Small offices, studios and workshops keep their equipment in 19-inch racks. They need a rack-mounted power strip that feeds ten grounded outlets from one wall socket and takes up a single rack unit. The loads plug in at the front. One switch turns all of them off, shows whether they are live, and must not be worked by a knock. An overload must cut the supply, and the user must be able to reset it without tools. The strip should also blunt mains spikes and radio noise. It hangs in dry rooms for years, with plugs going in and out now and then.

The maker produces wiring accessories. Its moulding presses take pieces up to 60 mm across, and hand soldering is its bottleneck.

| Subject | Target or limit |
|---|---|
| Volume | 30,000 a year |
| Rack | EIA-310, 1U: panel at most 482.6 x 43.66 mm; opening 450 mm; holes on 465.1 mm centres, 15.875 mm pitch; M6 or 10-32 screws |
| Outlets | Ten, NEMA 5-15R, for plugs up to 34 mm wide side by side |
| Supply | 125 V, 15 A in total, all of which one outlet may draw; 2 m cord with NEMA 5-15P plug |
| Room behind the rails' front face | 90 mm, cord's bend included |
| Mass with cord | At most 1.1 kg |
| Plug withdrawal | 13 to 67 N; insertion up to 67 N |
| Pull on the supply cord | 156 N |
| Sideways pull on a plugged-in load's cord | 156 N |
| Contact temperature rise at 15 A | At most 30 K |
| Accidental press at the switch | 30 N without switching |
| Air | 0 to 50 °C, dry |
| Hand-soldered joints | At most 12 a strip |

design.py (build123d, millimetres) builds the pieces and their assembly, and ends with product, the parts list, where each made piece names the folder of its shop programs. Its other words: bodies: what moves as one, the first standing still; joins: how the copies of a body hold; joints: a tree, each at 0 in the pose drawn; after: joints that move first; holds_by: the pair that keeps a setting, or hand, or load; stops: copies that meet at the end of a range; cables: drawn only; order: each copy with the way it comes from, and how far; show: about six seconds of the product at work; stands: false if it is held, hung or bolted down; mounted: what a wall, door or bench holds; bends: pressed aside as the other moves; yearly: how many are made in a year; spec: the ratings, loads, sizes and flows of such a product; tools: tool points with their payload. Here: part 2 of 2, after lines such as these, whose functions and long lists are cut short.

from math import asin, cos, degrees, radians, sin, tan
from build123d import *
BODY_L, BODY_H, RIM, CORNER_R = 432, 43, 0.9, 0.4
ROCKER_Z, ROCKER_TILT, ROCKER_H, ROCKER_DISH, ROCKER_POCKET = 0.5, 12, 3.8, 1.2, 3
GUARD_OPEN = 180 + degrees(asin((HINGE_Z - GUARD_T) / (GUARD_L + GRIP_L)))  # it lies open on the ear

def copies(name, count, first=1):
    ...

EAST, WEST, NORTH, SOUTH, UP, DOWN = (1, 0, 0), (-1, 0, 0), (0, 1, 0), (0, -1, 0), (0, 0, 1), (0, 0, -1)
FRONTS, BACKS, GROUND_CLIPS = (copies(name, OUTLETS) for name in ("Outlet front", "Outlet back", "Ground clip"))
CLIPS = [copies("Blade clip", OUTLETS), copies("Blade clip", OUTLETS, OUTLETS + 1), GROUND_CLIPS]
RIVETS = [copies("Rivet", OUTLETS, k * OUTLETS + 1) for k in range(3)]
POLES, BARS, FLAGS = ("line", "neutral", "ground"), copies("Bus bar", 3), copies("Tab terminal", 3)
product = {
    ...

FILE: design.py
    "order": [
        *[{"group": pole, "steps": [{"put": [bar]}, {"put": clips, "from": side, "travel": 10}, {"put": rivets, "from": side, "travel": 20}]}
          for pole, bar, clips, rivets, side in zip(POLES, BARS, CLIPS, RIVETS, (SOUTH, NORTH, UP))],
        {"group": "switch", "steps": [
            {"put": ["Switch carrier-1"]},
            {"put": ["Breaker switch-1", "Rocker-1"], "from": UP, "travel": 40},
            {"put": ["Guard-1"], "from": UP, "travel": 10}]},
        # Face down on the bench, where every hole and tab is open to the iron and the hand
        {"group": "works", "steps": [
            {"put": ["@line"]},
            *[{"put": [front], "from": UP, "travel": 35} for front in FRONTS[::-1]],
            *[{"put": [comb], "from": DOWN, "travel": 35} for comb in ("@neutral", "@ground")],
            {"put": BACKS, "from": DOWN, "travel": 20},
            {"put": ["Filter board-1"], "from": DOWN, "travel": 10},
            {"put": ["@switch"], "from": EAST, "travel": 10},
            {"put": FLAGS, "from": DOWN, "travel": 10}]},
        {"put": ["Housing-1"]},
        {"put": ["Ground stud-1"], "from": DOWN, "travel": 15},
        {"put": ["Liner-1"], "from": UP, "travel": 50},
        # The cord runs loose through its hole and along the channel to the bench, and is drawn back as the wired works slide in
        {"put": ["Plug-1", "Plug blade-1", "Plug blade-2", "Plug pin-1"], "from": UP, "travel": 30},
        {"put": ["@works"], "from": WEST, "travel": BODY_L},
        {"put": ["Strain relief-1"], "from": DOWN, "travel": 15},
        *[{"put": [name], "from": UP, "travel": 12} for name in ("Toothed washer-1", "Ground lug-1", "Toothed washer-2", "Ground nut-1",
                                                                 "Ground lug-2", "Toothed washer-3", "Ground nut-2")],
        {"put": ["Cord cap-1"], "from": EAST, "travel": 20},
        {"put": ["Blank cap-1"], "from": WEST, "travel": 10},
        {"put": ["Rack ear-1"], "from": WEST, "travel": 10},
        {"put": copies("Ear screw", 4), "from": WEST, "travel": 40},
        {"put": ["Rack ear-2"], "from": EAST, "travel": 10},
        {"put": copies("Ear screw", 4, 5), "from": EAST, "travel": 40},
    ],
    "show": [{"light": True, "seconds": 0.5}, {"move": {"guard": GUARD_OPEN}, "seconds": 1.3},
             {"move": {"rocker": 2 * ROCKER_TILT}, "seconds": 0.5}, {"light": False, "seconds": 1},
             {"move": {"rocker": 0}, "seconds": 0.5}, {"light": True, "seconds": 1}, {"move": {"guard": 0}, "seconds": 1.3}],
    "stands": False,
    "mounted": ["Rack ear-1", "Rack ear-2"],
    "spec": {
        "volts": 125, "watts": 1875, "ip": 20,  # watts passed on to the loads; under 5 stay inside as heat
        "mates": [["Rack ear-1", "rack 19 1U"], ["Outlet front-1", "NEMA 5-15R"], ["Plug-1", "NEMA 5-15P"]],
        "swap": {"pull": UP, "grip": "Rack ear-1", "tools": True},
        "loads": [{"on": "Strain relief-1", "newtons": 156, "way": DOWN},  # a pull on the cord
                  {"on": "Outlet back-5", "newtons": 67, "way": DOWN},  # a tight plug going in
                  {"on": "Outlet front-6", "newtons": 67, "way": UP},  # and coming out
                  {"on": "Outlet front-5", "newtons": 156, "way": SOUTH}],  # a snagged cord
        "amps": {name: 15 for name in (*BARS, "Blade clip-1")},  # one outlet may draw it all
        "live": {name: 125 for name in (*BARS[:2], *CLIPS[0], *CLIPS[1], *RIVETS[0], *RIVETS[1], "Filter board-1")},  # the switch's tabs are sleeved
    },
}
